I visited a supplier of joint modules for light robot arms. They add motor, brake and encoder to a bought reducer and sell the module to robot builders. They need a harmonic gear reducer of 80:1, about 3,000 a year. It is a premium product: accuracy and life sell it, and price comes second.

**Work.** The output gives 15 Nm in steady work, 29 Nm at every start and stop, and 55 Nm for a moment in a collision. The joint has no other bearing, so the reducer carries the arm: 640 N from the side, with 64 Nm of tilt. The motor runs at 2,000 rpm and can spare 0.35 Nm in steady work. Lost motion at the output may be 30 arcseconds at most.

**Room.** No longer than 30 mm, and shorter is better. No heavier than 550 g.

**What it must fit:**
- The body sits in a 62 mm bore. Ten M3 bolts on a 56 mm circle pass right through it.
- The motor adapter centres on a 49.5 mm pilot, 2 mm high, and closes the input side.
- The motor hub has a 15 mm spigot and four M3 screws on a 21 mm circle. The motor's own bearings can take thrust and set the hub's depth.
- Some builders support the far end of the shaft in a 5 x 11 x 3 mm bearing and want a seat for it.
- The arm bolts on with eight M5 screws on a 27 mm circle, centred on a 38 mm pilot or in a 14 mm recess.

**Surroundings.** Indoors, in any attitude. No grease may come out on the arm's side, since the tool hangs there. Cables run outside the joint, so nothing has to pass along the axis.

# The design

**What the joint asks**

Three loads set the design. The torque runs from the teeth to the arm, 55 Nm at worst. The tilt of 64 Nm goes through the output bearing alone. The third load is bending: an oval wave generator flexes the thin gear twice a turn, so 2,000 rpm means 4,000 bends a minute. Ten million bends pass in 42 hours, so the flexible gear must stay below its endurance limit.

**A cup, closed at the arm's end**

A flat ring-type gear set has no cup and is shorter, but it passes the torque through two meshes. One mesh here has up to 0.002 mm between flanks, which is 19 arcseconds at 21.87 mm radius. Two could give 38, over the limit of 30. A hat, with its flange turned outward, leaves the centre open, which nobody needs. Its screws would have to stand in the 5.2 mm between the 42.2 mm wall and the M3 bolt holes, where M3 heads, 5.5 mm across, don't fit. A cup puts its screws inside, so I choose that.

The cup has 160 teeth and the fixed ring 162, so the ratio is 160 / 2 = 80. The cup's seat is sunk 1.2 mm into the output flange, which gives a 14 mm cup in a 28 mm unit.

**One crossed row for the tilt**

Up to the 30 mm limit, 9.4 mm of length is free for the output bearing. Two rows of 4 mm angular contact balls would fit, but they take over 8 mm and touch their tracks only at points. One row of crossed rollers takes tilt, thrust and side load in 7.4 mm.

The rollers are 4 mm thick and 3.9 mm long, on a 42.5 mm circle. Thirty-two is the largest even number that fits. The worst one carries about 530 N from tilt, 64 / (8 x 0.02125) / cos 45°, and some 110 N from the side load. On a 2.7 mm contact line that is about 2,100 MPa, against the 4,000 MPa at which hardened tracks begin to dent.

Only 2.0 mm of steel lies between the outer track and the bolt holes. A bought bearing's outer ring would have to share that with the housing wall, so both tracks are cut directly into housing and output flange.

**Getting the rollers in**

A split outer ring would load easily, but its preload would depend on how the customer tightens his bolts. I keep the ring whole and feed the rollers through a 6 mm radial hole; a roller measures 5.4 mm across its chamfered diagonal. A plug closes the hole and completes the track. It is pinned in while the track is ground, so there is no step, then knocked out for loading. It can carry the worst roller and a neighbour at once. Then it pushes outward with (530 + 110 + 110) x cos 45° = 530 N, or 84 MPa in the two shear planes of its 2 mm pin, under half of what soft steel shears at.

**Teeth for a rim that flares**

Module 0.27 gives a lift of 0.27 mm over the balls. The teeth then overlap by 0.4 mm on the long axis and pass 0.14 mm clear on the short one. The lift grows with distance from the diaphragm, from 0.20 mm at the back of the tooth band to 0.36 mm at the mouth. Straight teeth would jam at the mouth, so the whole tooth sinks 0.11 mm there. The tips fall 0.18 mm toward the back.

**A cup thin enough to bend**

The wall is 0.22 mm thick. The diaphragm is 0.18 mm, thickening toward the hub. At 55 Nm the highest shear is beside the hub fillet: 55,000 / (2π x 13.2² x 0.275) = 183 MPa, under half of what the steel yields at. I estimate 170 MPa of bending in the diaphragm from the wave, still to be tested. Together they make 360 MPa, about half the yield.

The cup is 42CrMo4 from bar already tempered to 30 to 34 HRC. Hardening after cutting would distort such a wall. The teeth come last, from the ground bore.

**Holding the hub**

Eight M3 screws at about 4 kN each hold 8 x 4,000 x 0.12 x 9.5 mm = 36 Nm by friction, so a collision would slip the hub. Four 2.5 mm dowels on a 16 mm circle carry the full 55 Nm alone, at 350 MPa in shear and 335 MPa of pressure on the hub, each under half of what the steel takes. A clamp ring spreads the screw load, and a pressed centre boss aligns cup and ring and shuts the grease in. Above the boss, 3 mm of the ring's 11 mm bore is free for the shaft-end bearing.

**The wave generator and the motor**

A plain oval slipper would be simplest. But 15 Nm at the teeth pushes inward with about 250 N, and at a friction of 0.1 the slipper alone would take 0.5 Nm, more than the motor has. A thin ball bearing, bought complete, is sprung over an oval cam instead. The steady load then needs 15 / 80 / 0.65 = 0.29 Nm, with the efficiency estimated.

The bearing slides into the cup with 0.01 mm of play and has no depth stop. The customer's hub sets its depth and takes its thrust.

**Materials and cutting**

Housing, output flange and plug are 100Cr6, turned soft, induction hardened at the tracks and ground. The circular spline is pearlitic ductile iron, whose graphite helps it run against steel. At 3,000 a year broaches pay: all 162 gaps of the ring are cut together, and the cup is pot-broached, then shaved for its relief. Spigot, joint face and motor pilot are ground in one holding, centred by the teeth. Clamp ring, boss and cam are C45.

**Grease and cables**

A 38 x 48 x 4 lip seal runs on the output flange's hardened land. A 48 x 1 O-ring, squeezed by a quarter, seals spline to housing. The adapter closes the input. There are no cables inside.

**Assembly and service**

The boss goes into the flange and the flange into the housing; then come rollers, plug, pin and lip seal. The cup is seated, reamed together with the flange, dowelled and clamped. A dummy cam holds the cup oval while the spline goes over it, because a round cup's tips overlap the ring's by 0.13 mm. Five M2 screws hold the body together until the customer's bolts do. The wave generator slides in last, by hand, and is greased. Grease for the teeth and rollers isn't in the model yet. For service the wave generator comes out with the motor. With the spline off, the plug pin can be driven out from the output side.

**Check against the brief**

- Ratio 80:1: met.
- Length: met, 28 of 30 mm. The 62 mm body, the 3.5 mm holes on 56 mm, M3 on 21 mm and M5 on 27 mm, the motor's 49.5 mm pilot and 15 mm spigot, the 11 x 3 mm bearing seat and the 14 mm recess: met in nominal size, with the fits still to be set.
- The arm's 38 mm pilot: met. It stands 2 mm proud of the housing. The arm's rim may be 1.5 mm deep: it then clears the housing by 0.5 mm and, past the 0.3 mm chamfer, centres on 1.2 mm. A pilot only 0.5 mm proud would save 1.5 mm of length, but leave 0.2 mm past the chamfer, too little to centre on.
- Mass: about 440 g by estimate, to be weighed.
- Tilt of 64 Nm with 640 N: met for strength, by the roller and pin figures above. The bearing's life under it is to be tested.
- 15 and 29 Nm: to be tested. I estimate fatigue factors of 1.7 and 1.5 for the cup, and up to 700 MPa on the teeth at 15 Nm, so wear of the iron ring needs an endurance run. The life of the wave generator's bearing must be worked out from its maker's rating.
- 55 Nm: cup and dowels hold; whether the teeth skip is to be tested.
- Lost motion: 19 of 30 arcseconds from the drawn flanks, to be tested. The cup's twist adds to it and must be worked out. The play depends on matching cam, cup and ring by grade, which costs sorting time.
- Motor torque: 0.29 of 0.35 Nm by estimate, to be tested.
- Grease on the arm's side: to be tested. The lip seal closes the gap there, but the loading plug has no seal, only its 0.005 mm fit. It must be set in sealant, which the model still lacks.
- Cost: not costed.

Two questions to the customer are still open. Until the motor is fitted, only the cup's spring holds the wave generator: does he want a transport cap? And the arm can drive the gear backward, so a joint under gravity needs his brake: will it hold the arm?

design.py (build123d, millimetres) builds the pieces and their assembly, and ends with product, the parts list, where each made piece names the folder of its shop programs. Its other words: bodies: what moves as one, the first standing still; joins: how the copies of a body hold; joints: a tree, each at 0 in the pose drawn; flexible: thin and springy; couples: gears, screws, belts and cables; followers: pushed along until they touch; order: each copy with the way it comes from, and how far; show: about six seconds of the product at work; stands: false if it is held, hung or bolted down; mounted: what a wall, door or bench holds; planet: wheels on a carrier; bends: pressed aside as the other moves; part_of: the larger machine; in_place: wound, tied or threaded where it sits; yearly: how many are made in a year; spec: the ratings, loads, sizes and flows of such a product; turn: leaves its place by turning.

FILE: design.py
"""Ultra-flat cup-type strain wave reducer, size 17, 80:1, with a crossed roller output bearing."""
from math import asin, cos, degrees, hypot, pi, radians, sin, sqrt, tan

from build123d import *


# Every made piece has the gear's axis as its z, which rises from the output toward the input.
EDGE = 0.3  # chamfer on rims, pilots and seats
BREAK = 0.15  # chamfer on thin rings and hole mouths
UNDERCUT = 0.3  # grinding relief at shoulders and at the floors of bores
DRILL_POINT = 140

# Gearing
MODULE = 0.27
CUP_TEETH = 160
RING_TEETH = CUP_TEETH + 2
RATIO = CUP_TEETH / (RING_TEETH - CUP_TEETH)
LIFT = MODULE  # of the cup over the balls, out on the long axis and in on the short one; it flares, from 0.20 at the band's back to 0.36 at its mouth
PRESSURE_ANGLE, TIP_ARC, FOOT_ARC, TIP_ROUND = 20, 2, 3.5, 0.08  # double-arc flanks with rounded tips and roots
ADDENDUM, TIP_FLANK, FOOT_FLANK = 0.2, 0.16, 0.22  # from the pitch line to the tip, and to the ends of the two arcs
THINNING = 0.001
CUP_PITCH_R = MODULE * CUP_TEETH / 2
CUP_TIP_R = CUP_PITCH_R + ADDENDUM
RING_PITCH_R = MODULE * RING_TEETH / 2
RING_TIP_R = RING_PITCH_R - ADDENDUM

BODY_D = 62
PILOT_D, FLANGE_T = 49.5, 4.5
PILOT_H, PILOT_RELIEF_W = 2, 0.5
BOLT_CIRCLE, BOLTS, BOLT_HOLE = 56, 10, 3.5
BODY_SCREWS, BODY_SCREW_ANGLE = 5, 92
BOLT_ANGLE = BODY_SCREW_ANGLE + 180 / BOLTS
BODY_SCREW_D, BODY_SCREW_HOLE = 2, 2.4
BODY_SCREW_L = 6
BODY_SINK_D, BODY_SINK_H = 4.4, 2.2
SPIGOT_SEAT_D, SPIGOT_H, SPIGOT_PLAY = 49.5, 5, 0.005  # ground true to the teeth, and paired with its seat
SPIGOT_D = SPIGOT_SEAT_D - SPIGOT_PLAY
SPLINE_H = SPIGOT_H + FLANGE_T + PILOT_H
RING_TEETH_W = 5.5
CUP_ROOM_D = 45
ORING_BORE, ORING_CORD, ORING_GROOVE_W, ORING_Z = 48, 1, 1.4, 1.6

# Crossed roller bearing
ROLLER_CIRCLE, ROLLERS, ROLLER_D, ROLLER_L = 42.5, 32, 4, 3.9
TRACK_AT = 11  # from the output face
TRACK_DEPTH = ROLLER_D / sqrt(2)  # roller centre to the apex of a 90 degree track, with no clearance
TRACK_GAP = 0.4  # roller circle to each ring's land
RELIEF_W, RELIEF_PAST = 1, 0.2  # grinding relief and grease channel at the apex
INNER_LAND_D = ROLLER_CIRCLE - 2 * TRACK_GAP
OUTER_LAND_D = ROLLER_CIRCLE + 2 * TRACK_GAP
LAND_W = 7.4

OUTPUT_H = TRACK_AT + LAND_W / 2
OUTPUT_PROUD = 2  # the arm's rim centres on this much of the pilot, less the chamfer and its own clearance to the housing
OUTPUT_PILOT_D = 38
RECESS_D, RECESS_H = 14, 5
OUTPUT_CIRCLE, OUTPUT_HOLES, OUTPUT_THREAD = 27, 8, 5
OUTPUT_TAP_H, OUTPUT_DRILL_H = 8, 10
CUP_SEAT_D, CUP_AT = 25.4, 13.5  # the seat is sunk, which leaves room for a longer cup
CUP_SEAT_H = OUTPUT_H - CUP_AT

# Housing, the bearing's outer ring
HOUSING_H = 19.5
HOUSING_TRACK_Z = TRACK_AT - OUTPUT_PROUD
SPIGOT_SEAT_H = SPIGOT_H + 0.5
SEAL_D, SEAL_W, SEAL_SEAT_H = 48, 4, 4.3
SEAL_LEAD, SEAL_LEAD_ANGLE = 0.6, 25  # lead-in wherever rubber passes
SEAL_LEAD_R = SEAL_LEAD * tan(radians(SEAL_LEAD_ANGLE))
BODY_TAP_H, BODY_DRILL_H = 4.5, 5.7
PLUG_D, PLUG_PLAY, PLUG_SUNK = 6, 0.005, 0.2  # pinned in and ground with the track, so that it bears like the rest
PLUG_ANGLE = BODY_SCREW_ANGLE - 3 * 360 / BOLTS  # at the side, where a hanging load presses least
PLUG_END_R = BODY_D / 2 - PLUG_SUNK
PIN_D, PIN_L, PIN_R = 2, 16, 27.5  # tight in housing and plug
PIN_REAM_H, PIN_DRILL_H, KNOCK_OUT_D = 16.4, 17.1, 1.5  # the pin is driven out again to load the rollers
REAM_STOCK = 0.1

# Flexspline. It is drawn round, as it is cut, so the oval wave generator and the ring's tips reach into it
CUP_BORE = 41.73
CUP_L, CUP_WALL, CUP_CORNER = 14, 0.22, 0.8
DIAPHRAGM_T, ROOT_T, ROOT_D = 0.18, 0.3, 34  # it thickens from ROOT_D to the hub; the wave bends it with 170 MPa at most
ROOT_BLEND = 40
CUP_TEETH_W, BAND_RAMP = 5, 1.25
# The teeth bear hardest over the balls, and are eased toward both ends for the flare
MOUTH_RELIEF = 0.11  # the whole tooth, flanks and root too, sinks so far from the ball row to the mouth
BACK_RELIEF = 0.18  # the tips fall so far from the ball row to the back, where the flanks are clear already
HUB_D, HUB_T, HUB_FILLET = 24.4, 2.4, 1
CENTRE_D = 11
CUP_SCREW_CIRCLE, CUP_SCREWS, CUP_SCREW_ANGLE = 19, 8, 37
CUP_SCREW_D, CUP_SCREW_L, CUP_SCREW_HOLE = 3, 10, 3.2
CUP_TAP_H, CUP_DRILL_H = 6.7, 8
BETWEEN_SCREWS = 180 / CUP_SCREWS
# The dowels are m6 in H7 holes, tight in hub and flange, so the cup cannot shift. Alone they carry 55 Nm, with 350 MPa
# in shear and 335 on the hub; the clamp's friction takes 30 to 45 Nm of that off them
DOWEL_CIRCLE, DOWELS, DOWEL_D, DOWEL_L = 16, 4, 2.5, 6
DOWEL_REAM_H, DOWEL_DRILL_H = 3.7, 4.4

# Clamp ring and centre boss
CLAMP_D, CLAMP_H, CLAMP_NOSE = 27.2, 4.7, 1.6  # its flat face ends inside the hub's rim
CLAMP_SINK_D, CLAMP_SINK_H = 6, 3
BOSS_H, BOSS_PLAY = 4.1, 0.005
BOSS_DISH_D, BOSS_DISH_H, BOSS_DIMPLE_D = 9.5, 0.6, 5
BOSS_SEAT_D, BOSS_SHANK_L, BOSS_PRESS = 10, 6.5, 0.02

# Wave generator: the cam in a stock size 17 flexible ball bearing, 30.3 x 41.72 x 5, which is drawn sprung oval as it sits
CAM_D, OUTER_RING_D = 30.3, 41.72
WAVE_W, WAVE_SUNK = 5, 0.3  # width, and depth below the cup's rim
WAVE_PLAY = CUP_BORE - OUTER_RING_D  # a slide fit: only the cup's spring grips the ring, and the host's shaft sets its depth
CAM_PRESS = 0.015  # on the mean diameter, 100 MPa of hoop stress in the inner ring
BALL_PLAY = 0.01  # radial clearance that is left on the cam, of 0.025 as bought
OUTER_RING_LIFT = LIFT + WAVE_PLAY / 2  # the lift makes up for both clearances, which lie on the short axis
CAM_LIFT = OUTER_RING_LIFT + BALL_PLAY / 2
CAM_LONG_R = (CAM_D + CAM_PRESS) / 2 + CAM_LIFT
CAM_SHORT_R = (CAM_D + CAM_PRESS) / 2 - CAM_LIFT
CAM_SHOULDER = 0.6  # high and thick; it takes the pull into the cup, and draws the bearing out with the motor
CAM_BORE, CAM_ANGLE = 15, 6
CUP_GAP_ANGLE = CAM_ANGLE - CUP_SCREW_ANGLE + 180 / CUP_TEETH  # a tooth of the cup stands in a gap of the ring on the long axis
CAM_CIRCLE, CAM_HOLES, CAM_THREAD, CAM_SINK_D = 21, 4, 3, 3.5
BALL_CIRCLE, BALLS, BALL_ANGLE = 36, 23, 2
BALL_D = 4
GROOVE_R, GROOVE_H = 0.52 * BALL_D, 0.2
INNER_RING_D = BALL_CIRCLE - BALL_D + 2 * GROOVE_H
OUTER_RING_BORE = BALL_CIRCLE + BALL_D + BALL_PLAY - 2 * GROOVE_H
CAGE_T, CAGE_TOP = 2.2, 1.8
CAGE_BACK, CAGE_DRAFT = 3.2, 0.6
POCKET_D, POCKET_MOUTH = 4.3, 3.8  # on the oval, each ball leads and lags its pocket by half the lift
GREASE_TOP, GREASE_FILM = 1.75, 0.03

# Places along the axis, from the output face
SPLINE_AT = OUTPUT_PROUD + HOUSING_H - SPIGOT_H
LENGTH = SPLINE_AT + SPLINE_H
CLAMP_AT = CUP_AT + HUB_T
BALL_ROW_Z = CUP_L - WAVE_SUNK - WAVE_W / 2  # in the cup
WAVE_AT = CUP_AT + BALL_ROW_Z

PITCH = {2: 0.4, 3: 0.5, 5: 0.8}  # ISO 261 coarse threads
SCREW_HEAD = {2: (3.8, 1.5), 3: (5.5, 2.5)}  # ISO 4762: head diameter and key
ON_FLOOR = (Align.CENTER, Align.CENTER, Align.MIN)


def polar(r, angle):
    return r * cos(radians(angle)), r * sin(radians(angle))


def on_circle(d, count, start=0):
    return [polar(d / 2, start + 360 * k / count) for k in range(count)]


def point_height(d):
    """The height of a drill's point."""
    return d / 2 / tan(radians(DRILL_POINT / 2))


def half_section(*corners):
    """A sketch to revolve, from (radius, z) corners."""
    with BuildSketch(Plane.XZ, mode=Mode.PRIVATE) as section:
        with BuildLine():
            Polyline(*corners, close=True)
        make_face()
    return section.sketch


def track(z, side, stock=0):
    """(radius, z) corners of a roller track, rising: side is 1 for the outer and -1 for the inner one."""
    depth = TRACK_DEPTH - stock * sqrt(2)
    half = [(TRACK_GAP, depth - TRACK_GAP), (depth - RELIEF_W / 2, RELIEF_W / 2), (TRACK_DEPTH + RELIEF_PAST, RELIEF_W / 2)]
    lower = [(ROLLER_CIRCLE / 2 + side * out, z - up) for out, up in half]
    return lower + [(r, 2 * z - low) for r, low in reversed(lower)]


def blind_hole(d, depth, drill_d, drill_depth):
    """The room of a tapped or reamed hole under z = 0: chamfer, finished length, drilled length and point."""
    with BuildPart(mode=Mode.PRIVATE) as hole:
        revolve(half_section((0, 0), (d / 2 + BREAK, 0), (d / 2, -BREAK), (d / 2, -depth), (drill_d / 2, -depth),
                             (drill_d / 2, -drill_depth), (0, -drill_depth - point_height(drill_d))), Axis.Z)
    return hole.part


def tooth_gap(teeth, side):
    """The gap on +x, with a tip round, a convex and a concave arc on each flank, and a round root: side is 1 for outer and -1 for inner teeth."""
    def turn(arc, height):
        return degrees(asin(sin(radians(PRESSURE_ANGLE)) + height / arc)) - PRESSURE_ANGLE

    pitch_r = MODULE * teeth / 2
    on_pitch = polar(pitch_r, degrees((pi * MODULE / 2 + THINNING) / 2 / pitch_r))
    to_tip = side * Vector(polar(1, 180 / teeth + side * PRESSURE_ANGLE))
    with BuildSketch(mode=Mode.PRIVATE) as gap:
        with BuildLine():
            tip = JernArc(on_pitch, to_tip, TIP_ARC, side * turn(TIP_ARC, TIP_FLANK))
            top = JernArc(tip @ 1, tip % 1, TIP_ROUND, side * (90 - PRESSURE_ANGLE - turn(TIP_ARC, TIP_FLANK))) @ 1
            foot = JernArc(on_pitch, -to_tip, FOOT_ARC, side * turn(FOOT_ARC, FOOT_FLANK))
            mirror(about=Plane.XZ)
            TangentArc(foot @ 1, ((foot @ 1).X, -(foot @ 1).Y), tangent=foot % 1)
            Line(top, (top.X, -top.Y))
        make_face()
    return gap.sketch


def grinding_relief(d, z, width=RELIEF_W):
    """The section of the grinding relief where a ground diameter meets a shoulder, with its middle at z."""
    with BuildSketch(Plane.XZ, mode=Mode.PRIVATE) as relief:
        with Locations((d / 2, z)):
            Rectangle(2 * UNDERCUT, width)
    return relief.sketch


def make_circular_spline():
    face_z, teeth_z = SPIGOT_H + FLANGE_T, SPLINE_H - RING_TEETH_W
    with BuildPart() as spline:
        Cylinder(SPIGOT_D / 2, SPIGOT_H, align=ON_FLOOR)
        with Locations((0, 0, SPIGOT_H)):
            Cylinder(BODY_D / 2, FLANGE_T, align=ON_FLOOR)
        with Locations((0, 0, face_z)):
            Cylinder(PILOT_D / 2, PILOT_H, align=ON_FLOOR)
        rims = spline.edges().filter_by(GeomType.CIRCLE)
        chamfer([*rims.group_by(SortBy.RADIUS)[-1], rims.sort_by(Axis.Z)[0], rims.sort_by(Axis.Z)[-1]], EDGE)
        # room for the cup, lead-in of the teeth, tooth tips
        revolve(half_section((0, 0), (CUP_ROOM_D / 2, 0), (CUP_ROOM_D / 2, teeth_z), (RING_TIP_R + EDGE, teeth_z),
                             (RING_TIP_R, teeth_z + EDGE), (RING_TIP_R, SPLINE_H), (0, SPLINE_H)), Axis.Z, mode=Mode.SUBTRACT)
        revolve(grinding_relief(SPIGOT_D, SPIGOT_H - RELIEF_W / 2), Axis.Z, mode=Mode.SUBTRACT)
        revolve(grinding_relief(PILOT_D, face_z + PILOT_RELIEF_W / 2, PILOT_RELIEF_W), Axis.Z, mode=Mode.SUBTRACT)
        with BuildSketch(Plane.XZ):  # O-ring groove
            with Locations((ORING_BORE / 2, ORING_Z)):
                Rectangle(ORING_CORD, ORING_GROOVE_W, align=(Align.MIN, Align.CENTER))
        revolve(axis=Axis.Z, mode=Mode.SUBTRACT)
        with Locations((0, 0, face_z)):
            with PolarLocations(BOLT_CIRCLE / 2, BOLTS, BOLT_ANGLE):
                CounterSinkHole(BOLT_HOLE / 2, BOLT_HOLE / 2 + BREAK, counter_sink_angle=90)
            with PolarLocations(BOLT_CIRCLE / 2, BODY_SCREWS, BODY_SCREW_ANGLE):
                CounterBoreHole(BODY_SCREW_HOLE / 2, BODY_SINK_D / 2, BODY_SINK_H)
        with BuildSketch():
            with PolarLocations(0, RING_TEETH, CAM_ANGLE):
                add(tooth_gap(RING_TEETH, -1))
        extrude(amount=SPLINE_H, mode=Mode.SUBTRACT)
    return spline.part


def make_housing():
    land_top = HOUSING_TRACK_Z + LAND_W / 2
    seat_z = HOUSING_H - SPIGOT_SEAT_H
    screw_hole = blind_hole(BODY_SCREW_D, BODY_TAP_H, BODY_SCREW_D - PITCH[BODY_SCREW_D], BODY_DRILL_H)
    pin_hole = blind_hole(PIN_D, PIN_REAM_H, PIN_D - REAM_STOCK, PIN_DRILL_H)
    with BuildPart() as housing:
        Cylinder(BODY_D / 2, HOUSING_H, align=ON_FLOOR)
        chamfer(housing.edges().filter_by(GeomType.CIRCLE), EDGE)
        # seal seat, outer track, room for the cup, spigot seat
        revolve(half_section((0, 0), (SEAL_D / 2 + SEAL_LEAD_R, 0), (SEAL_D / 2, SEAL_LEAD), (SEAL_D / 2, SEAL_SEAT_H),
                             (OUTER_LAND_D / 2, SEAL_SEAT_H), *track(HOUSING_TRACK_Z, 1), (OUTER_LAND_D / 2, land_top),
                             (CUP_ROOM_D / 2, land_top), (CUP_ROOM_D / 2, seat_z), (SPIGOT_SEAT_D / 2, seat_z),
                             (SPIGOT_SEAT_D / 2, HOUSING_H - SEAL_LEAD), (SPIGOT_SEAT_D / 2 + SEAL_LEAD_R, HOUSING_H),
                             (0, HOUSING_H)), Axis.Z, mode=Mode.SUBTRACT)
        revolve(grinding_relief(SEAL_D, SEAL_SEAT_H - RELIEF_W / 2), Axis.Z, mode=Mode.SUBTRACT)
        revolve(grinding_relief(SPIGOT_SEAT_D, seat_z + RELIEF_W / 2), Axis.Z, mode=Mode.SUBTRACT)
        with Locations(Rot(180, 0, 0)):
            with PolarLocations(BOLT_CIRCLE / 2, BOLTS, -BOLT_ANGLE):
                CounterSinkHole(BOLT_HOLE / 2, BOLT_HOLE / 2 + BREAK, counter_sink_angle=90)
        with Locations((0, 0, HOUSING_H)):
            with PolarLocations(BOLT_CIRCLE / 2, BOLTS, BOLT_ANGLE):
                CounterSinkHole(BOLT_HOLE / 2, BOLT_HOLE / 2 + BREAK, counter_sink_angle=90)
            with PolarLocations(BOLT_CIRCLE / 2, BODY_SCREWS, BODY_SCREW_ANGLE):
                add(screw_hole, mode=Mode.SUBTRACT)
            with Locations(polar(PIN_R, PLUG_ANGLE)):  # the circular spline covers this hole and keeps the pin in
                add(pin_hole, mode=Mode.SUBTRACT)
                Hole(KNOCK_OUT_D / 2)
        with BuildSketch(Plane((0, 0, HOUSING_TRACK_Z), z_dir=(*polar(1, PLUG_ANGLE), 0))):  # loading hole
            Circle(PLUG_D / 2)
        extrude(amount=BODY_D, mode=Mode.SUBTRACT)
    return housing.part


def make_loading_plug():
    """Lies along x, with the centre of the roller circle as its origin; its nose completes the outer track."""
    with BuildPart() as plug:
        with BuildSketch(Plane.YZ.offset(PLUG_END_R)):
            Circle((PLUG_D - PLUG_PLAY) / 2)
        extrude(amount=ROLLER_CIRCLE / 2 - PLUG_END_R)
        chamfer(plug.edges().sort_by(Axis.X)[-1], EDGE)
        revolve(half_section((0, -PLUG_D), (OUTER_LAND_D / 2, -PLUG_D), *track(0, 1), (OUTER_LAND_D / 2, PLUG_D), (0, PLUG_D)),
                Axis.Z, mode=Mode.SUBTRACT)
        with Locations((PIN_R, 0)):
            Hole(PIN_D / 2)
    return plug.part


def make_output_flange():
    land_z = TRACK_AT - LAND_W / 2
    pilot_r, land_r = OUTPUT_PILOT_D / 2, INNER_LAND_D / 2
    load_hole = blind_hole(OUTPUT_THREAD, OUTPUT_TAP_H, OUTPUT_THREAD - PITCH[OUTPUT_THREAD], OUTPUT_DRILL_H)
    screw_hole = blind_hole(CUP_SCREW_D, CUP_TAP_H, CUP_SCREW_D - PITCH[CUP_SCREW_D], CUP_DRILL_H)
    dowel_hole = blind_hole(DOWEL_D, DOWEL_REAM_H, DOWEL_D - REAM_STOCK, DOWEL_DRILL_H)
    with BuildPart() as flange:
        # pilot and seal land, inner track, sunk seat for the cup
        revolve(half_section((0, 0), (pilot_r - EDGE, 0), (pilot_r, EDGE), (pilot_r, land_z - RELIEF_W),
                             (pilot_r - UNDERCUT, land_z - RELIEF_W), (pilot_r - UNDERCUT, land_z), (land_r, land_z),
                             *track(TRACK_AT, -1), (land_r, OUTPUT_H), (CUP_SEAT_D / 2 + CUP_SEAT_H, OUTPUT_H),
                             (CUP_SEAT_D / 2, CUP_AT), (0, CUP_AT)), Axis.Z)
        # centring recess, and the seat of the centre boss
        revolve(half_section((0, 0), (RECESS_D / 2 + EDGE, 0), (RECESS_D / 2, EDGE), (RECESS_D / 2, RECESS_H),
                             (BOSS_SEAT_D / 2, RECESS_H), (BOSS_SEAT_D / 2, CUP_AT - EDGE),
                             (BOSS_SEAT_D / 2 + EDGE, CUP_AT), (0, CUP_AT)), Axis.Z, mode=Mode.SUBTRACT)
        revolve(grinding_relief(RECESS_D, RECESS_H - RELIEF_W / 2), Axis.Z, mode=Mode.SUBTRACT)
        with Locations(Rot(180, 0, 0)):
            with PolarLocations(OUTPUT_CIRCLE / 2, OUTPUT_HOLES, BETWEEN_SCREWS):
                add(load_hole, mode=Mode.SUBTRACT)
        with Locations((0, 0, CUP_AT)):
            with PolarLocations(CUP_SCREW_CIRCLE / 2, CUP_SCREWS):
                add(screw_hole, mode=Mode.SUBTRACT)
            with PolarLocations(DOWEL_CIRCLE / 2, DOWELS, BETWEEN_SCREWS):
                add(dowel_hole, mode=Mode.SUBTRACT)
    return flange.part


def cup_section():
    """Hub, diaphragm with its tapered root, wall, and the crowned blank of the tooth band."""
    bore_r, wall_r = CUP_BORE / 2, CUP_BORE / 2 + CUP_WALL
    under_z, band_z = HUB_T - DIAPHRAGM_T, CUP_L - CUP_TEETH_W
    at_hub, root_end = (HUB_D / 2, HUB_T - ROOT_T), (ROOT_D / 2, under_z)
    with BuildSketch(Plane.XZ, mode=Mode.PRIVATE) as section:
        Polygon((CENTRE_D / 2 + EDGE, 0), (HUB_D / 2, 0), at_hub, root_end, (wall_r, under_z), (wall_r, band_z - BAND_RAMP),
                (CUP_TIP_R - BACK_RELIEF, band_z), (CUP_TIP_R, BALL_ROW_Z), (CUP_TIP_R - MOUTH_RELIEF, CUP_L), (bore_r + BREAK, CUP_L),
                (bore_r, CUP_L - EDGE), (bore_r, HUB_T), (CENTRE_D / 2, HUB_T), (CENTRE_D / 2, EDGE), align=None)
        for corner, radius in ((at_hub, HUB_FILLET), (root_end, ROOT_BLEND), ((bore_r, HUB_T), CUP_CORNER),
                               ((wall_r, under_z), CUP_CORNER + CUP_WALL)):
            fillet(section.vertices().sort_by_distance(corner)[0], radius)
    return section.sketch


def make_flexspline():
    """The cup, free and round as it is cut. The wave generator springs its rim oval by LIFT."""
    to_mouth = CUP_L - BALL_ROW_Z
    with BuildPart(mode=Mode.PRIVATE) as gap:
        with BuildSketch(Plane.XY.offset(BALL_ROW_Z)) as over_balls:
            add(tooth_gap(CUP_TEETH, 1))
        extrude(amount=to_mouth - CUP_TEETH_W - BAND_RAMP)
        extrude(over_balls.sketch, amount=hypot(MOUTH_RELIEF, to_mouth) + BREAK, dir=Vector(-MOUTH_RELIEF, 0, to_mouth).normalized())
    with BuildPart() as cup:
        revolve(cup_section(), Axis.Z)
        with PolarLocations(CUP_SCREW_CIRCLE / 2, CUP_SCREWS):
            Hole(CUP_SCREW_HOLE / 2)
        with PolarLocations(DOWEL_CIRCLE / 2, DOWELS, BETWEEN_SCREWS):
            Hole(DOWEL_D / 2)
        with PolarLocations(0, CUP_TEETH, CUP_GAP_ANGLE):
            add(gap.part, mode=Mode.SUBTRACT)
    return cup.part


def make_clamp_ring():
    with BuildPart() as ring:
        Cylinder(CLAMP_D / 2, CLAMP_H, align=ON_FLOOR)
        Hole(CENTRE_D / 2)  # above the boss it is a seat for the host's open 685 bearing, 5 x 11 x 3
        bore, rim = ring.edges().filter_by(GeomType.CIRCLE).group_by(SortBy.RADIUS)
        nose, top = rim.sort_by(Axis.Z)
        chamfer([*bore, top], EDGE)
        fillet(nose, CLAMP_NOSE)  # the diaphragm flexes beside this edge
        with Locations((0, 0, CLAMP_H)):
            with PolarLocations(CUP_SCREW_CIRCLE / 2, CUP_SCREWS):
                CounterBoreHole(CUP_SCREW_HOLE / 2, CLAMP_SINK_D / 2, CLAMP_SINK_H)
    return ring.part


def make_centre_boss():
    """Centres cup and clamp ring, and shuts the grease in. Its shoulder is at z = 0."""
    with BuildPart() as boss:
        Cylinder((CENTRE_D - BOSS_PLAY) / 2, BOSS_H, align=ON_FLOOR)
        with Locations((0, 0, -BOSS_SHANK_L)):
            Cylinder((BOSS_SEAT_D + BOSS_PRESS) / 2, BOSS_SHANK_L, align=ON_FLOOR)
        rims = boss.edges().filter_by(GeomType.CIRCLE).sort_by(Axis.Z)
        chamfer([rims[0], rims[-1]], EDGE)
        revolve(grinding_relief(BOSS_SEAT_D, -RELIEF_W / 2), Axis.Z, mode=Mode.SUBTRACT)
        floor_z = BOSS_H - BOSS_DISH_H
        revolve(half_section((0, floor_z - point_height(BOSS_DIMPLE_D)), (BOSS_DIMPLE_D / 2, floor_z), (BOSS_DISH_D / 2, floor_z),
                             (BOSS_DISH_D / 2, BOSS_H), (0, BOSS_H)), Axis.Z, mode=Mode.SUBTRACT)
    return boss.part


def make_cam():
    with BuildPart() as cam:
        with BuildSketch(Plane.XY.offset(-WAVE_W / 2)):
            Ellipse(CAM_LONG_R, CAM_SHORT_R)
        extrude(amount=WAVE_W)
        with BuildSketch(Plane.XY.offset(-WAVE_W / 2)):
            Ellipse(CAM_LONG_R + CAM_SHOULDER, CAM_SHORT_R + CAM_SHOULDER)
        extrude(amount=-CAM_SHOULDER)
        Hole(CAM_BORE / 2)
        back, *_, front = cam.edges().filter_by(GeomType.LINE, reverse=True).group_by(Axis.Z)
        chamfer([*front, *back], EDGE)
        with Locations((0, 0, WAVE_W / 2)):
            with PolarLocations(CAM_CIRCLE / 2, CAM_HOLES):
                CounterSinkHole(CAM_THREAD / 2, CAM_SINK_D / 2, counter_sink_angle=90)
    return cam.part


def flexible_ring(bore, outside, lift, side):
    """A ring of the flexible bearing, sprung oval along x: side is 1 for the outer and -1 for the inner one."""
    centre_r = (bore if side > 0 else outside) / 2 + side * (GROOVE_H - GROOVE_R)
    with BuildPart() as ring:
        with BuildSketch():
            Ellipse(outside / 2 + lift, outside / 2 - lift)
            Ellipse(bore / 2 + lift, bore / 2 - lift, mode=Mode.SUBTRACT)
        extrude(amount=WAVE_W / 2, both=True)
        chamfer(ring.edges().filter_by(GeomType.ELLIPSE), BREAK)
        with BuildLine() as path:
            EllipticalCenterArc((0, 0), centre_r + lift, centre_r - lift, arc_size=360)
        with BuildSketch(Plane.XZ):
            with Locations((centre_r + lift, 0)):
                Circle(GROOVE_R)
        sweep(path=path.line, mode=Mode.SUBTRACT)
    return ring.part


def make_inner_ring():
    return flexible_ring(CAM_D, INNER_RING_D, CAM_LIFT, -1)


def make_outer_ring():
    return flexible_ring(OUTER_RING_BORE, OUTER_RING_D, OUTER_RING_LIFT, 1)


def cage_wall():
    """The cage's drafted ring, before its pockets are cut."""
    r, lean = BALL_CIRCLE / 2, (CAGE_BACK + CAGE_TOP) * tan(radians(CAGE_DRAFT))
    return half_section((r - CAGE_T / 2, -CAGE_BACK), (r + CAGE_T / 2, -CAGE_BACK),
                        (r + CAGE_T / 2 - lean, CAGE_TOP), (r - CAGE_T / 2 + lean, CAGE_TOP))


def make_cage():
    """A crown that snaps over the balls from behind; its pockets are radial, so that the balls ride the wave."""
    with BuildPart(mode=Mode.PRIVATE) as pocket:
        with BuildSketch(Plane.YZ.offset(BALL_CIRCLE / 2)):
            Circle(POCKET_D / 2)
            Rectangle(POCKET_MOUTH, POCKET_D, align=(Align.CENTER, Align.MIN))
        extrude(amount=CAGE_T * 0.75, both=True)
    with BuildPart() as cage:
        revolve(cage_wall(), Axis.Z)
        with PolarLocations(0, BALLS):
            add(pocket.part, mode=Mode.SUBTRACT)
    return cage.part


def make_grease(cage):
    with BuildPart(mode=Mode.PRIVATE) as swept:
        with BuildSketch():
            with Locations((BALL_CIRCLE / 2, 0)):
                SlotCenterToCenter(2 * CAM_LIFT, BALL_D)
            split(bisect_by=Plane.XZ)
        revolve(axis=Axis.X)
    with BuildPart() as grease:
        with BuildSketch():
            Circle(OUTER_RING_BORE / 2 - OUTER_RING_LIFT - GREASE_FILM)
            Circle(INNER_RING_D / 2 + CAM_LIFT + GREASE_FILM, mode=Mode.SUBTRACT)
        extrude(amount=GREASE_TOP)
        add(cage, mode=Mode.SUBTRACT)
        with PolarLocations(0, BALLS):
            add(swept.part, mode=Mode.SUBTRACT)
    return grease.part


def make_ball():
    with BuildPart() as ball:
        Sphere(BALL_D / 2)
    return ball.part


def make_roller():
    with BuildPart() as roller:
        Cylinder(ROLLER_D / 2, ROLLER_L)
        chamfer(roller.edges().filter_by(GeomType.CIRCLE), BREAK)
    return roller.part


def make_lip_seal():
    """Its back is at z = 0, and its lip faces the grease."""
    shaft_r, case_r, skin = OUTPUT_PILOT_D / 2, SEAL_D / 2, SEAL_W / 4
    with BuildPart() as seal:
        revolve(half_section((shaft_r + skin, 0), (case_r, 0), (case_r, SEAL_W - SEAL_LEAD), (case_r - EDGE, SEAL_W),
                             (case_r - skin, SEAL_W), (case_r - skin, skin), (shaft_r + 1.5 * skin, skin),
                             (shaft_r + skin, SEAL_W - EDGE), (shaft_r + skin / 2, SEAL_W - EDGE),
                             (shaft_r - BREAK, SEAL_W - skin)), Axis.Z)
    return seal.part


def make_o_ring():
    with BuildPart() as ring:
        Torus((ORING_BORE + ORING_CORD) / 2, ORING_CORD / 2)
    return ring.part


def make_screw(d, length):
    head_d, key = SCREW_HEAD[d]
    with BuildPart() as screw:
        Cylinder(head_d / 2, d, align=ON_FLOOR)
        with Locations((0, 0, -length)):
            Cylinder(d / 2, length, align=ON_FLOOR)
        rims = screw.edges().filter_by(GeomType.CIRCLE).sort_by(Axis.Z)
        chamfer([rims[0], rims[-1]], d / 10)
        with BuildSketch(Plane.XY.offset(d)):
            RegularPolygon(key / 2, 6, major_radius=False)
        extrude(amount=-0.55 * d, mode=Mode.SUBTRACT)
    return screw.part


def make_dowel(d, length):
    with BuildPart() as dowel:
        Cylinder(d / 2, length, align=ON_FLOOR)
        chamfer(dowel.edges().filter_by(GeomType.CIRCLE), d / 10)
    return dowel.part


def station(z, angle=0):
    """A place on the axis, z from the output face. The unit stands on its rim, with its input toward -y."""
    return Location((0, -z, BODY_D / 2), (90, 0, angle))


def on_axis(z, x=0, y=0):
    return [x, -z, BODY_D / 2 + y]


def tapped(d, places, z_from, z_to):
    return [{"male": False, "d": d, "pitch": PITCH[d], "from": [x, y, z_from], "to": [x, y, z_to]} for x, y in places]


def copies(name, count):
    return [f"{name}-{k + 1}" for k in range(count)]


# Each ball's angle, and its radius on the oval
BALL_ANGLES = [BALL_ANGLE + 360 * k / BALLS for k in range(BALLS)]
BALL_RADII = [1 / hypot(cos(radians(angle - CAM_ANGLE)) / (BALL_CIRCLE / 2 + CAM_LIFT),
                        sin(radians(angle - CAM_ANGLE)) / (BALL_CIRCLE / 2 - CAM_LIFT)) for angle in BALL_ANGLES]
# How far each roller is pushed round its track from where it is loaded, in the order of loading
ROLLER_TURNS = [360 * k / ROLLERS for k in reversed(range(ROLLERS))]

if __name__ == "__main__":
    roller, ball, cage = make_roller(), make_ball(), make_cage()
    body_screw, cup_screw = make_screw(BODY_SCREW_D, BODY_SCREW_L), make_screw(CUP_SCREW_D, CUP_SCREW_L)
    dowel = make_dowel(DOWEL_D, DOWEL_L)
    roller_places = [station(TRACK_AT, PLUG_ANGLE + turn) * Location((ROLLER_CIRCLE / 2, 0, 0), (0, 45 * (-1) ** k, 0))
                     for k, turn in enumerate(ROLLER_TURNS)]
    body_screw_places = [station(LENGTH - PILOT_H - BODY_SINK_H, BODY_SCREW_ANGLE) * p for p in PolarLocations(BOLT_CIRCLE / 2, BODY_SCREWS)]
    cup_screw_places = [station(CLAMP_AT + CLAMP_H - CLAMP_SINK_H, CUP_SCREW_ANGLE) * p for p in PolarLocations(CUP_SCREW_CIRCLE / 2, CUP_SCREWS)]
    dowel_places = [station(CUP_AT - DOWEL_REAM_H, CUP_SCREW_ANGLE + BETWEEN_SCREWS) * p for p in PolarLocations(DOWEL_CIRCLE / 2, DOWELS)]
    ball_places = [station(WAVE_AT, angle) * Pos(r, 0) for r, angle in zip(BALL_RADII, BALL_ANGLES)]
    assembly = Compound(children=[
        station(OUTPUT_PROUD) * make_housing(),  # Housing-1
        station(SPLINE_AT) * make_circular_spline(),  # Circular spline-1
        station(SPLINE_AT + ORING_Z) * make_o_ring(),  # O-ring-1
        *[place * body_screw for place in body_screw_places],  # Body screw
        station(TRACK_AT, PLUG_ANGLE) * make_loading_plug(),  # Loading plug-1
        station(OUTPUT_PROUD + HOUSING_H - PIN_REAM_H, PLUG_ANGLE) * Pos(PIN_R, 0) * make_dowel(PIN_D, PIN_L),  # Plug pin-1
        station(OUTPUT_PROUD + SEAL_SEAT_H - SEAL_W) * make_lip_seal(),  # Lip seal-1
        *[place * roller for place in roller_places],  # Roller
        station(0, CUP_SCREW_ANGLE) * make_output_flange(),  # Output flange-1
        station(CUP_AT) * make_centre_boss(),  # Centre boss-1
        *[place * dowel for place in dowel_places],  # Cup dowel
        station(CUP_AT, CUP_SCREW_ANGLE) * make_flexspline(),  # Flexspline-1
        station(CLAMP_AT, CUP_SCREW_ANGLE) * make_clamp_ring(),  # Clamp ring-1
        *[place * cup_screw for place in cup_screw_places],  # Cup screw
        station(WAVE_AT, CAM_ANGLE) * make_cam(),  # Cam-1
        station(WAVE_AT, CAM_ANGLE) * make_inner_ring(),  # Inner ring-1
        station(WAVE_AT, CAM_ANGLE) * make_outer_ring(),  # Outer ring-1
        *[place * ball for place in ball_places],  # Ball
        station(WAVE_AT, BALL_ANGLE) * cage,  # Cage-1
        station(WAVE_AT, BALL_ANGLE) * make_grease(cage),  # Grease-1
    ])

INPUT_SIDE, OUTPUT_SIDE = [0, -1, 0], [0, 1, 0]
PLUG_SIDE = [cos(radians(PLUG_ANGLE)), 0, sin(radians(PLUG_ANGLE))]
CAGE_RATIO = ((BALL_CIRCLE - BALL_D) - (BALL_CIRCLE + BALL_D) / RATIO) / (2 * BALL_CIRCLE)
BALL_RATIO = (CAGE_RATIO - 1) * (BALL_CIRCLE - BALL_D) / BALL_D
FLEXIBLE_BEARING = f"flexible ball bearing, size 17, {CAM_D} x {OUTER_RING_D} x {WAVE_W}, hardened, ground and honed"

product = {
    "name": "Strain wave reducer, size 17, 80:1",
    "yearly": 3000,
    "pieces": {
        # the pearlitic grade EN-GJS-700-2, about 270 HB
        "Circular spline": {"folder": "circular_spline", "material": "ductile iron", "finish": "steel"},
        "Housing": {"folder": "housing", "material": "bearing steel 100Cr6", "finish": "steel",
                    "threads": tapped(BODY_SCREW_D, on_circle(BOLT_CIRCLE, BODY_SCREWS, BODY_SCREW_ANGLE), HOUSING_H, HOUSING_H - BODY_TAP_H)},
        "Loading plug": {"folder": "loading_plug", "material": "bearing steel 100Cr6", "finish": "steel"},
        "Output flange": {"folder": "output_flange", "material": "bearing steel 100Cr6", "finish": "steel",
                          "threads": tapped(CUP_SCREW_D, on_circle(CUP_SCREW_CIRCLE, CUP_SCREWS), CUP_AT, CUP_AT - CUP_TAP_H)
                          + tapped(OUTPUT_THREAD, on_circle(OUTPUT_CIRCLE, OUTPUT_HOLES, BETWEEN_SCREWS), 0, OUTPUT_TAP_H)},
        "Flexspline": {"folder": "flexspline", "material": "alloy steel 42CrMo4", "finish": "steel", "flexible": True},
        "Clamp ring": {"folder": "clamp_ring", "material": "steel C45", "finish": "steel"},
        "Centre boss": {"folder": "centre_boss", "material": "steel C45", "finish": "blackened steel"},
        "Cam": {"folder": "cam", "material": "steel C45", "finish": "bright steel",
                "threads": tapped(CAM_THREAD, on_circle(CAM_CIRCLE, CAM_HOLES), WAVE_W / 2, -WAVE_W / 2 - CAM_SHOULDER)},
        "Inner ring": {"bought": FLEXIBLE_BEARING, "material": "bearing steel 100Cr6", "finish": "steel", "grams": 3.8},
        "Outer ring": {"bought": FLEXIBLE_BEARING, "material": "bearing steel 100Cr6", "finish": "steel", "grams": 5},
        "Cage": {"bought": FLEXIBLE_BEARING, "material": "PA6-GF30", "finish": "#e6e2b0 plastic", "grams": 0.6},
        "Ball": {"bought": FLEXIBLE_BEARING, "material": "bearing steel 100Cr6", "finish": "chrome", "grams": 0.26},
        "Roller": {"bought": f"cylindrical bearing roller {ROLLER_D} x {ROLLER_L}, hardened and ground, graded",
                   "material": "bearing steel 100Cr6", "finish": "steel", "grams": 0.38},
        # all screws are class 12.9 and set in thread locker, which is not listed
        "Body screw": {"bought": f"ISO4762 M{BODY_SCREW_D}x{BODY_SCREW_L}", "finish": "blackened steel"},
        "Cup screw": {"bought": f"ISO4762 M{CUP_SCREW_D}x{CUP_SCREW_L}", "finish": "steel"},
        "Cup dowel": {"bought": f"hardened dowel pin ISO 8734, {DOWEL_D} m6 x {DOWEL_L}",
                      "material": "bearing steel 100Cr6", "finish": "steel", "grams": 0.23},
        "Plug pin": {"bought": f"ISO2338 {PIN_D}x{PIN_L}"},
        "O-ring": {"bought": f"ORING {ORING_BORE}x{ORING_CORD}", "material": "rubber NBR"},
        "Lip seal": {"bought": f"rotary shaft seal {OUTPUT_PILOT_D} x {SEAL_D} x {SEAL_W}, NBR on steel",
                     "material": "rubber NBR", "finish": "black rubber", "grams": 4},
        "Grease": {"bought": "lithium gear grease, NLGI 2", "material": "grease", "finish": "#dcdc5a plastic", "grams": 0.3},
    },
    "bodies": {
        "frame": ["Housing-1", "Circular spline-1", *copies("Roller", ROLLERS)],
        "output": ["Output flange-1", "Centre boss-1", "Flexspline-1", "Clamp ring-1",
                   *copies("Cup dowel", DOWELS), *copies("Cup screw", CUP_SCREWS)],
        "ball row": ["Cage-1", "Grease-1"],
        **{name.lower(): [name] for name in copies("Ball", BALLS)},
        # the outer ring's oval goes round with the cam, while its steel stays with the cup
        "wave generator": ["Cam-1", "Inner ring-1", "Outer ring-1"],
    },
    "joins": [
        ["Centre boss-1", "Output flange-1", "press"],
        *[[name, seat, "press"] for name in copies("Cup dowel", DOWELS) for seat in ("Output flange-1", "Flexspline-1")],
        ["Plug pin-1", "Housing-1", "press"],
        ["Plug pin-1", "Loading plug-1", "press"],
        ["Lip seal-1", "Housing-1", "press"],
        ["Inner ring-1", "Cam-1", "press"],
    ],
    "joints": [
        # in use the host's motor shaft carries the cam, sets its depth and takes its thrust
        {"name": "input", "type": "hinge", "on": "frame", "moves": "wave generator", "at": on_axis(WAVE_AT), "axis": INPUT_SIDE},
        {"name": "output", "type": "hinge", "on": "frame", "moves": "output", "at": on_axis(TRACK_AT), "axis": INPUT_SIDE},
        {"name": "balls", "type": "hinge", "on": "frame", "moves": "ball row", "at": on_axis(WAVE_AT), "axis": INPUT_SIDE},
        # each ball spins, and rides in and out on the oval
        *[{"name": name.lower(), "type": "turn-slide", "on": "ball row", "moves": name.lower(), "at": on_axis(WAVE_AT, *polar(r, angle)),
           "axis": [cos(radians(angle)), 0, sin(radians(angle))], "about": INPUT_SIDE,
           "range": {"slide": [BALL_CIRCLE / 2 - CAM_LIFT - r, BALL_CIRCLE / 2 + CAM_LIFT - r]}}
          for name, r, angle in zip(copies("Ball", BALLS), BALL_RADII, BALL_ANGLES)],
    ],
    "couples": [
        # the wave generator has no teeth: it holds the cup in mesh with the circular spline
        {"follows": "output", "drive": "input", "ratio": -1 / RATIO, "between": ["Flexspline-1", "Outer ring-1"]},
        # the balls idle; the sprung cup presses them onto the inner ring at each end of the long axis
        {"follows": "balls", "drive": "input", "ratio": CAGE_RATIO, "between": ["Ball-1", "Inner ring-1"], "friction": True, "planet": True},
        *[{"follows": f"{name.lower()}.turn", "drive": "input", "ratio": BALL_RATIO, "between": [name, "Inner ring-1"], "friction": True, "planet": True}
          for name in copies("Ball", BALLS)],
    ],
    "followers": [{"joint": f"{name.lower()}.slide", "between": [name, "Inner ring-1"], "toward": -1} for name in copies("Ball", BALLS)],
    # the wave generator presses the cup oval, which also takes its tips clear of the ring's on the short axis
    "bends": [["Flexspline-1", "Outer ring-1"], ["Flexspline-1", "Circular spline-1"]],
    "order": [
        {"put": ["Housing-1"]},
        {"group": "flange", "steps": [
            {"put": ["Output flange-1"]},
            {"put": ["Centre boss-1"], "from": INPUT_SIDE, "travel": 15}]},
        {"put": ["@flange"], "from": OUTPUT_SIDE, "travel": 25},
        *[{"put": [name], "turn": {"at": on_axis(TRACK_AT), "axis": INPUT_SIDE, "angle": -turn}, "from": PLUG_SIDE, "travel": 15}
          for name, turn in zip(copies("Roller", ROLLERS), ROLLER_TURNS)],
        {"put": ["Loading plug-1"], "from": PLUG_SIDE, "travel": 15},
        {"put": ["Plug pin-1"], "from": INPUT_SIDE, "travel": 20},
        {"put": ["Lip seal-1"], "from": OUTPUT_SIDE, "travel": 10},
        {"put": ["Flexspline-1"], "from": INPUT_SIDE, "travel": 15},
        # with the cup held down on its boss, the reamer is first run through hub and flange together
        {"put": copies("Cup dowel", DOWELS), "from": INPUT_SIDE, "travel": 20},
        {"put": ["Clamp ring-1"], "from": INPUT_SIDE, "travel": 15},
        {"put": copies("Cup screw", CUP_SCREWS), "from": INPUT_SIDE, "travel": 20},
        {"group": "spline", "steps": [
            {"put": ["Circular spline-1"]},
            {"put": ["O-ring-1"], "from": OUTPUT_SIDE, "travel": 5}]},
        {"put": ["@spline"], "from": INPUT_SIDE, "travel": 15},  # a dummy cam holds the cup oval for this
        {"put": copies("Body screw", BODY_SCREWS), "from": INPUT_SIDE, "travel": 15},
        {"group": "wave generator", "steps": [
            {"put": ["Cam-1"]},
            {"put": ["Inner ring-1", "Outer ring-1", "Cage-1", *copies("Ball", BALLS)], "from": INPUT_SIDE, "travel": 8}]},
        {"put": ["@wave generator"], "from": INPUT_SIDE, "travel": 12},
        {"put": ["Grease-1"], "in_place": "poured"},
    ],
    "show": [
        {"move": {"input": 360}, "seconds": 1.5},
        {"move": {"input": 90 * RATIO}, "seconds": 4.5, "steady": True},
    ],
    "stands": False,
    "mounted": ["Housing-1"],
    "part_of": "robot joint",
    "spec": {"size": [BODY_D, LENGTH, BODY_D], "grams": 440,
             "mates": [["Circular spline-1", f"PCD {BOLT_CIRCLE}"], ["Output flange-1", f"PCD {OUTPUT_CIRCLE}"], ["Cam-1", f"PCD {CAM_CIRCLE}"]],
             # the motor is the host's: 15 Nm takes 0.29 Nm at an estimated efficiency of 65%
             "work": [{"drive": "input", "by": "motor", "out": "output", "travel": 360 / RATIO, "newtons": 15000, "rated": 290}],
             "loads": [{"joint": "output", "newton_metres": 55},
                       {"on": "Output flange-1", "newtons": 640, "way": [0, 0, -1], "at": on_axis(TRACK_AT - 100)}]},
}
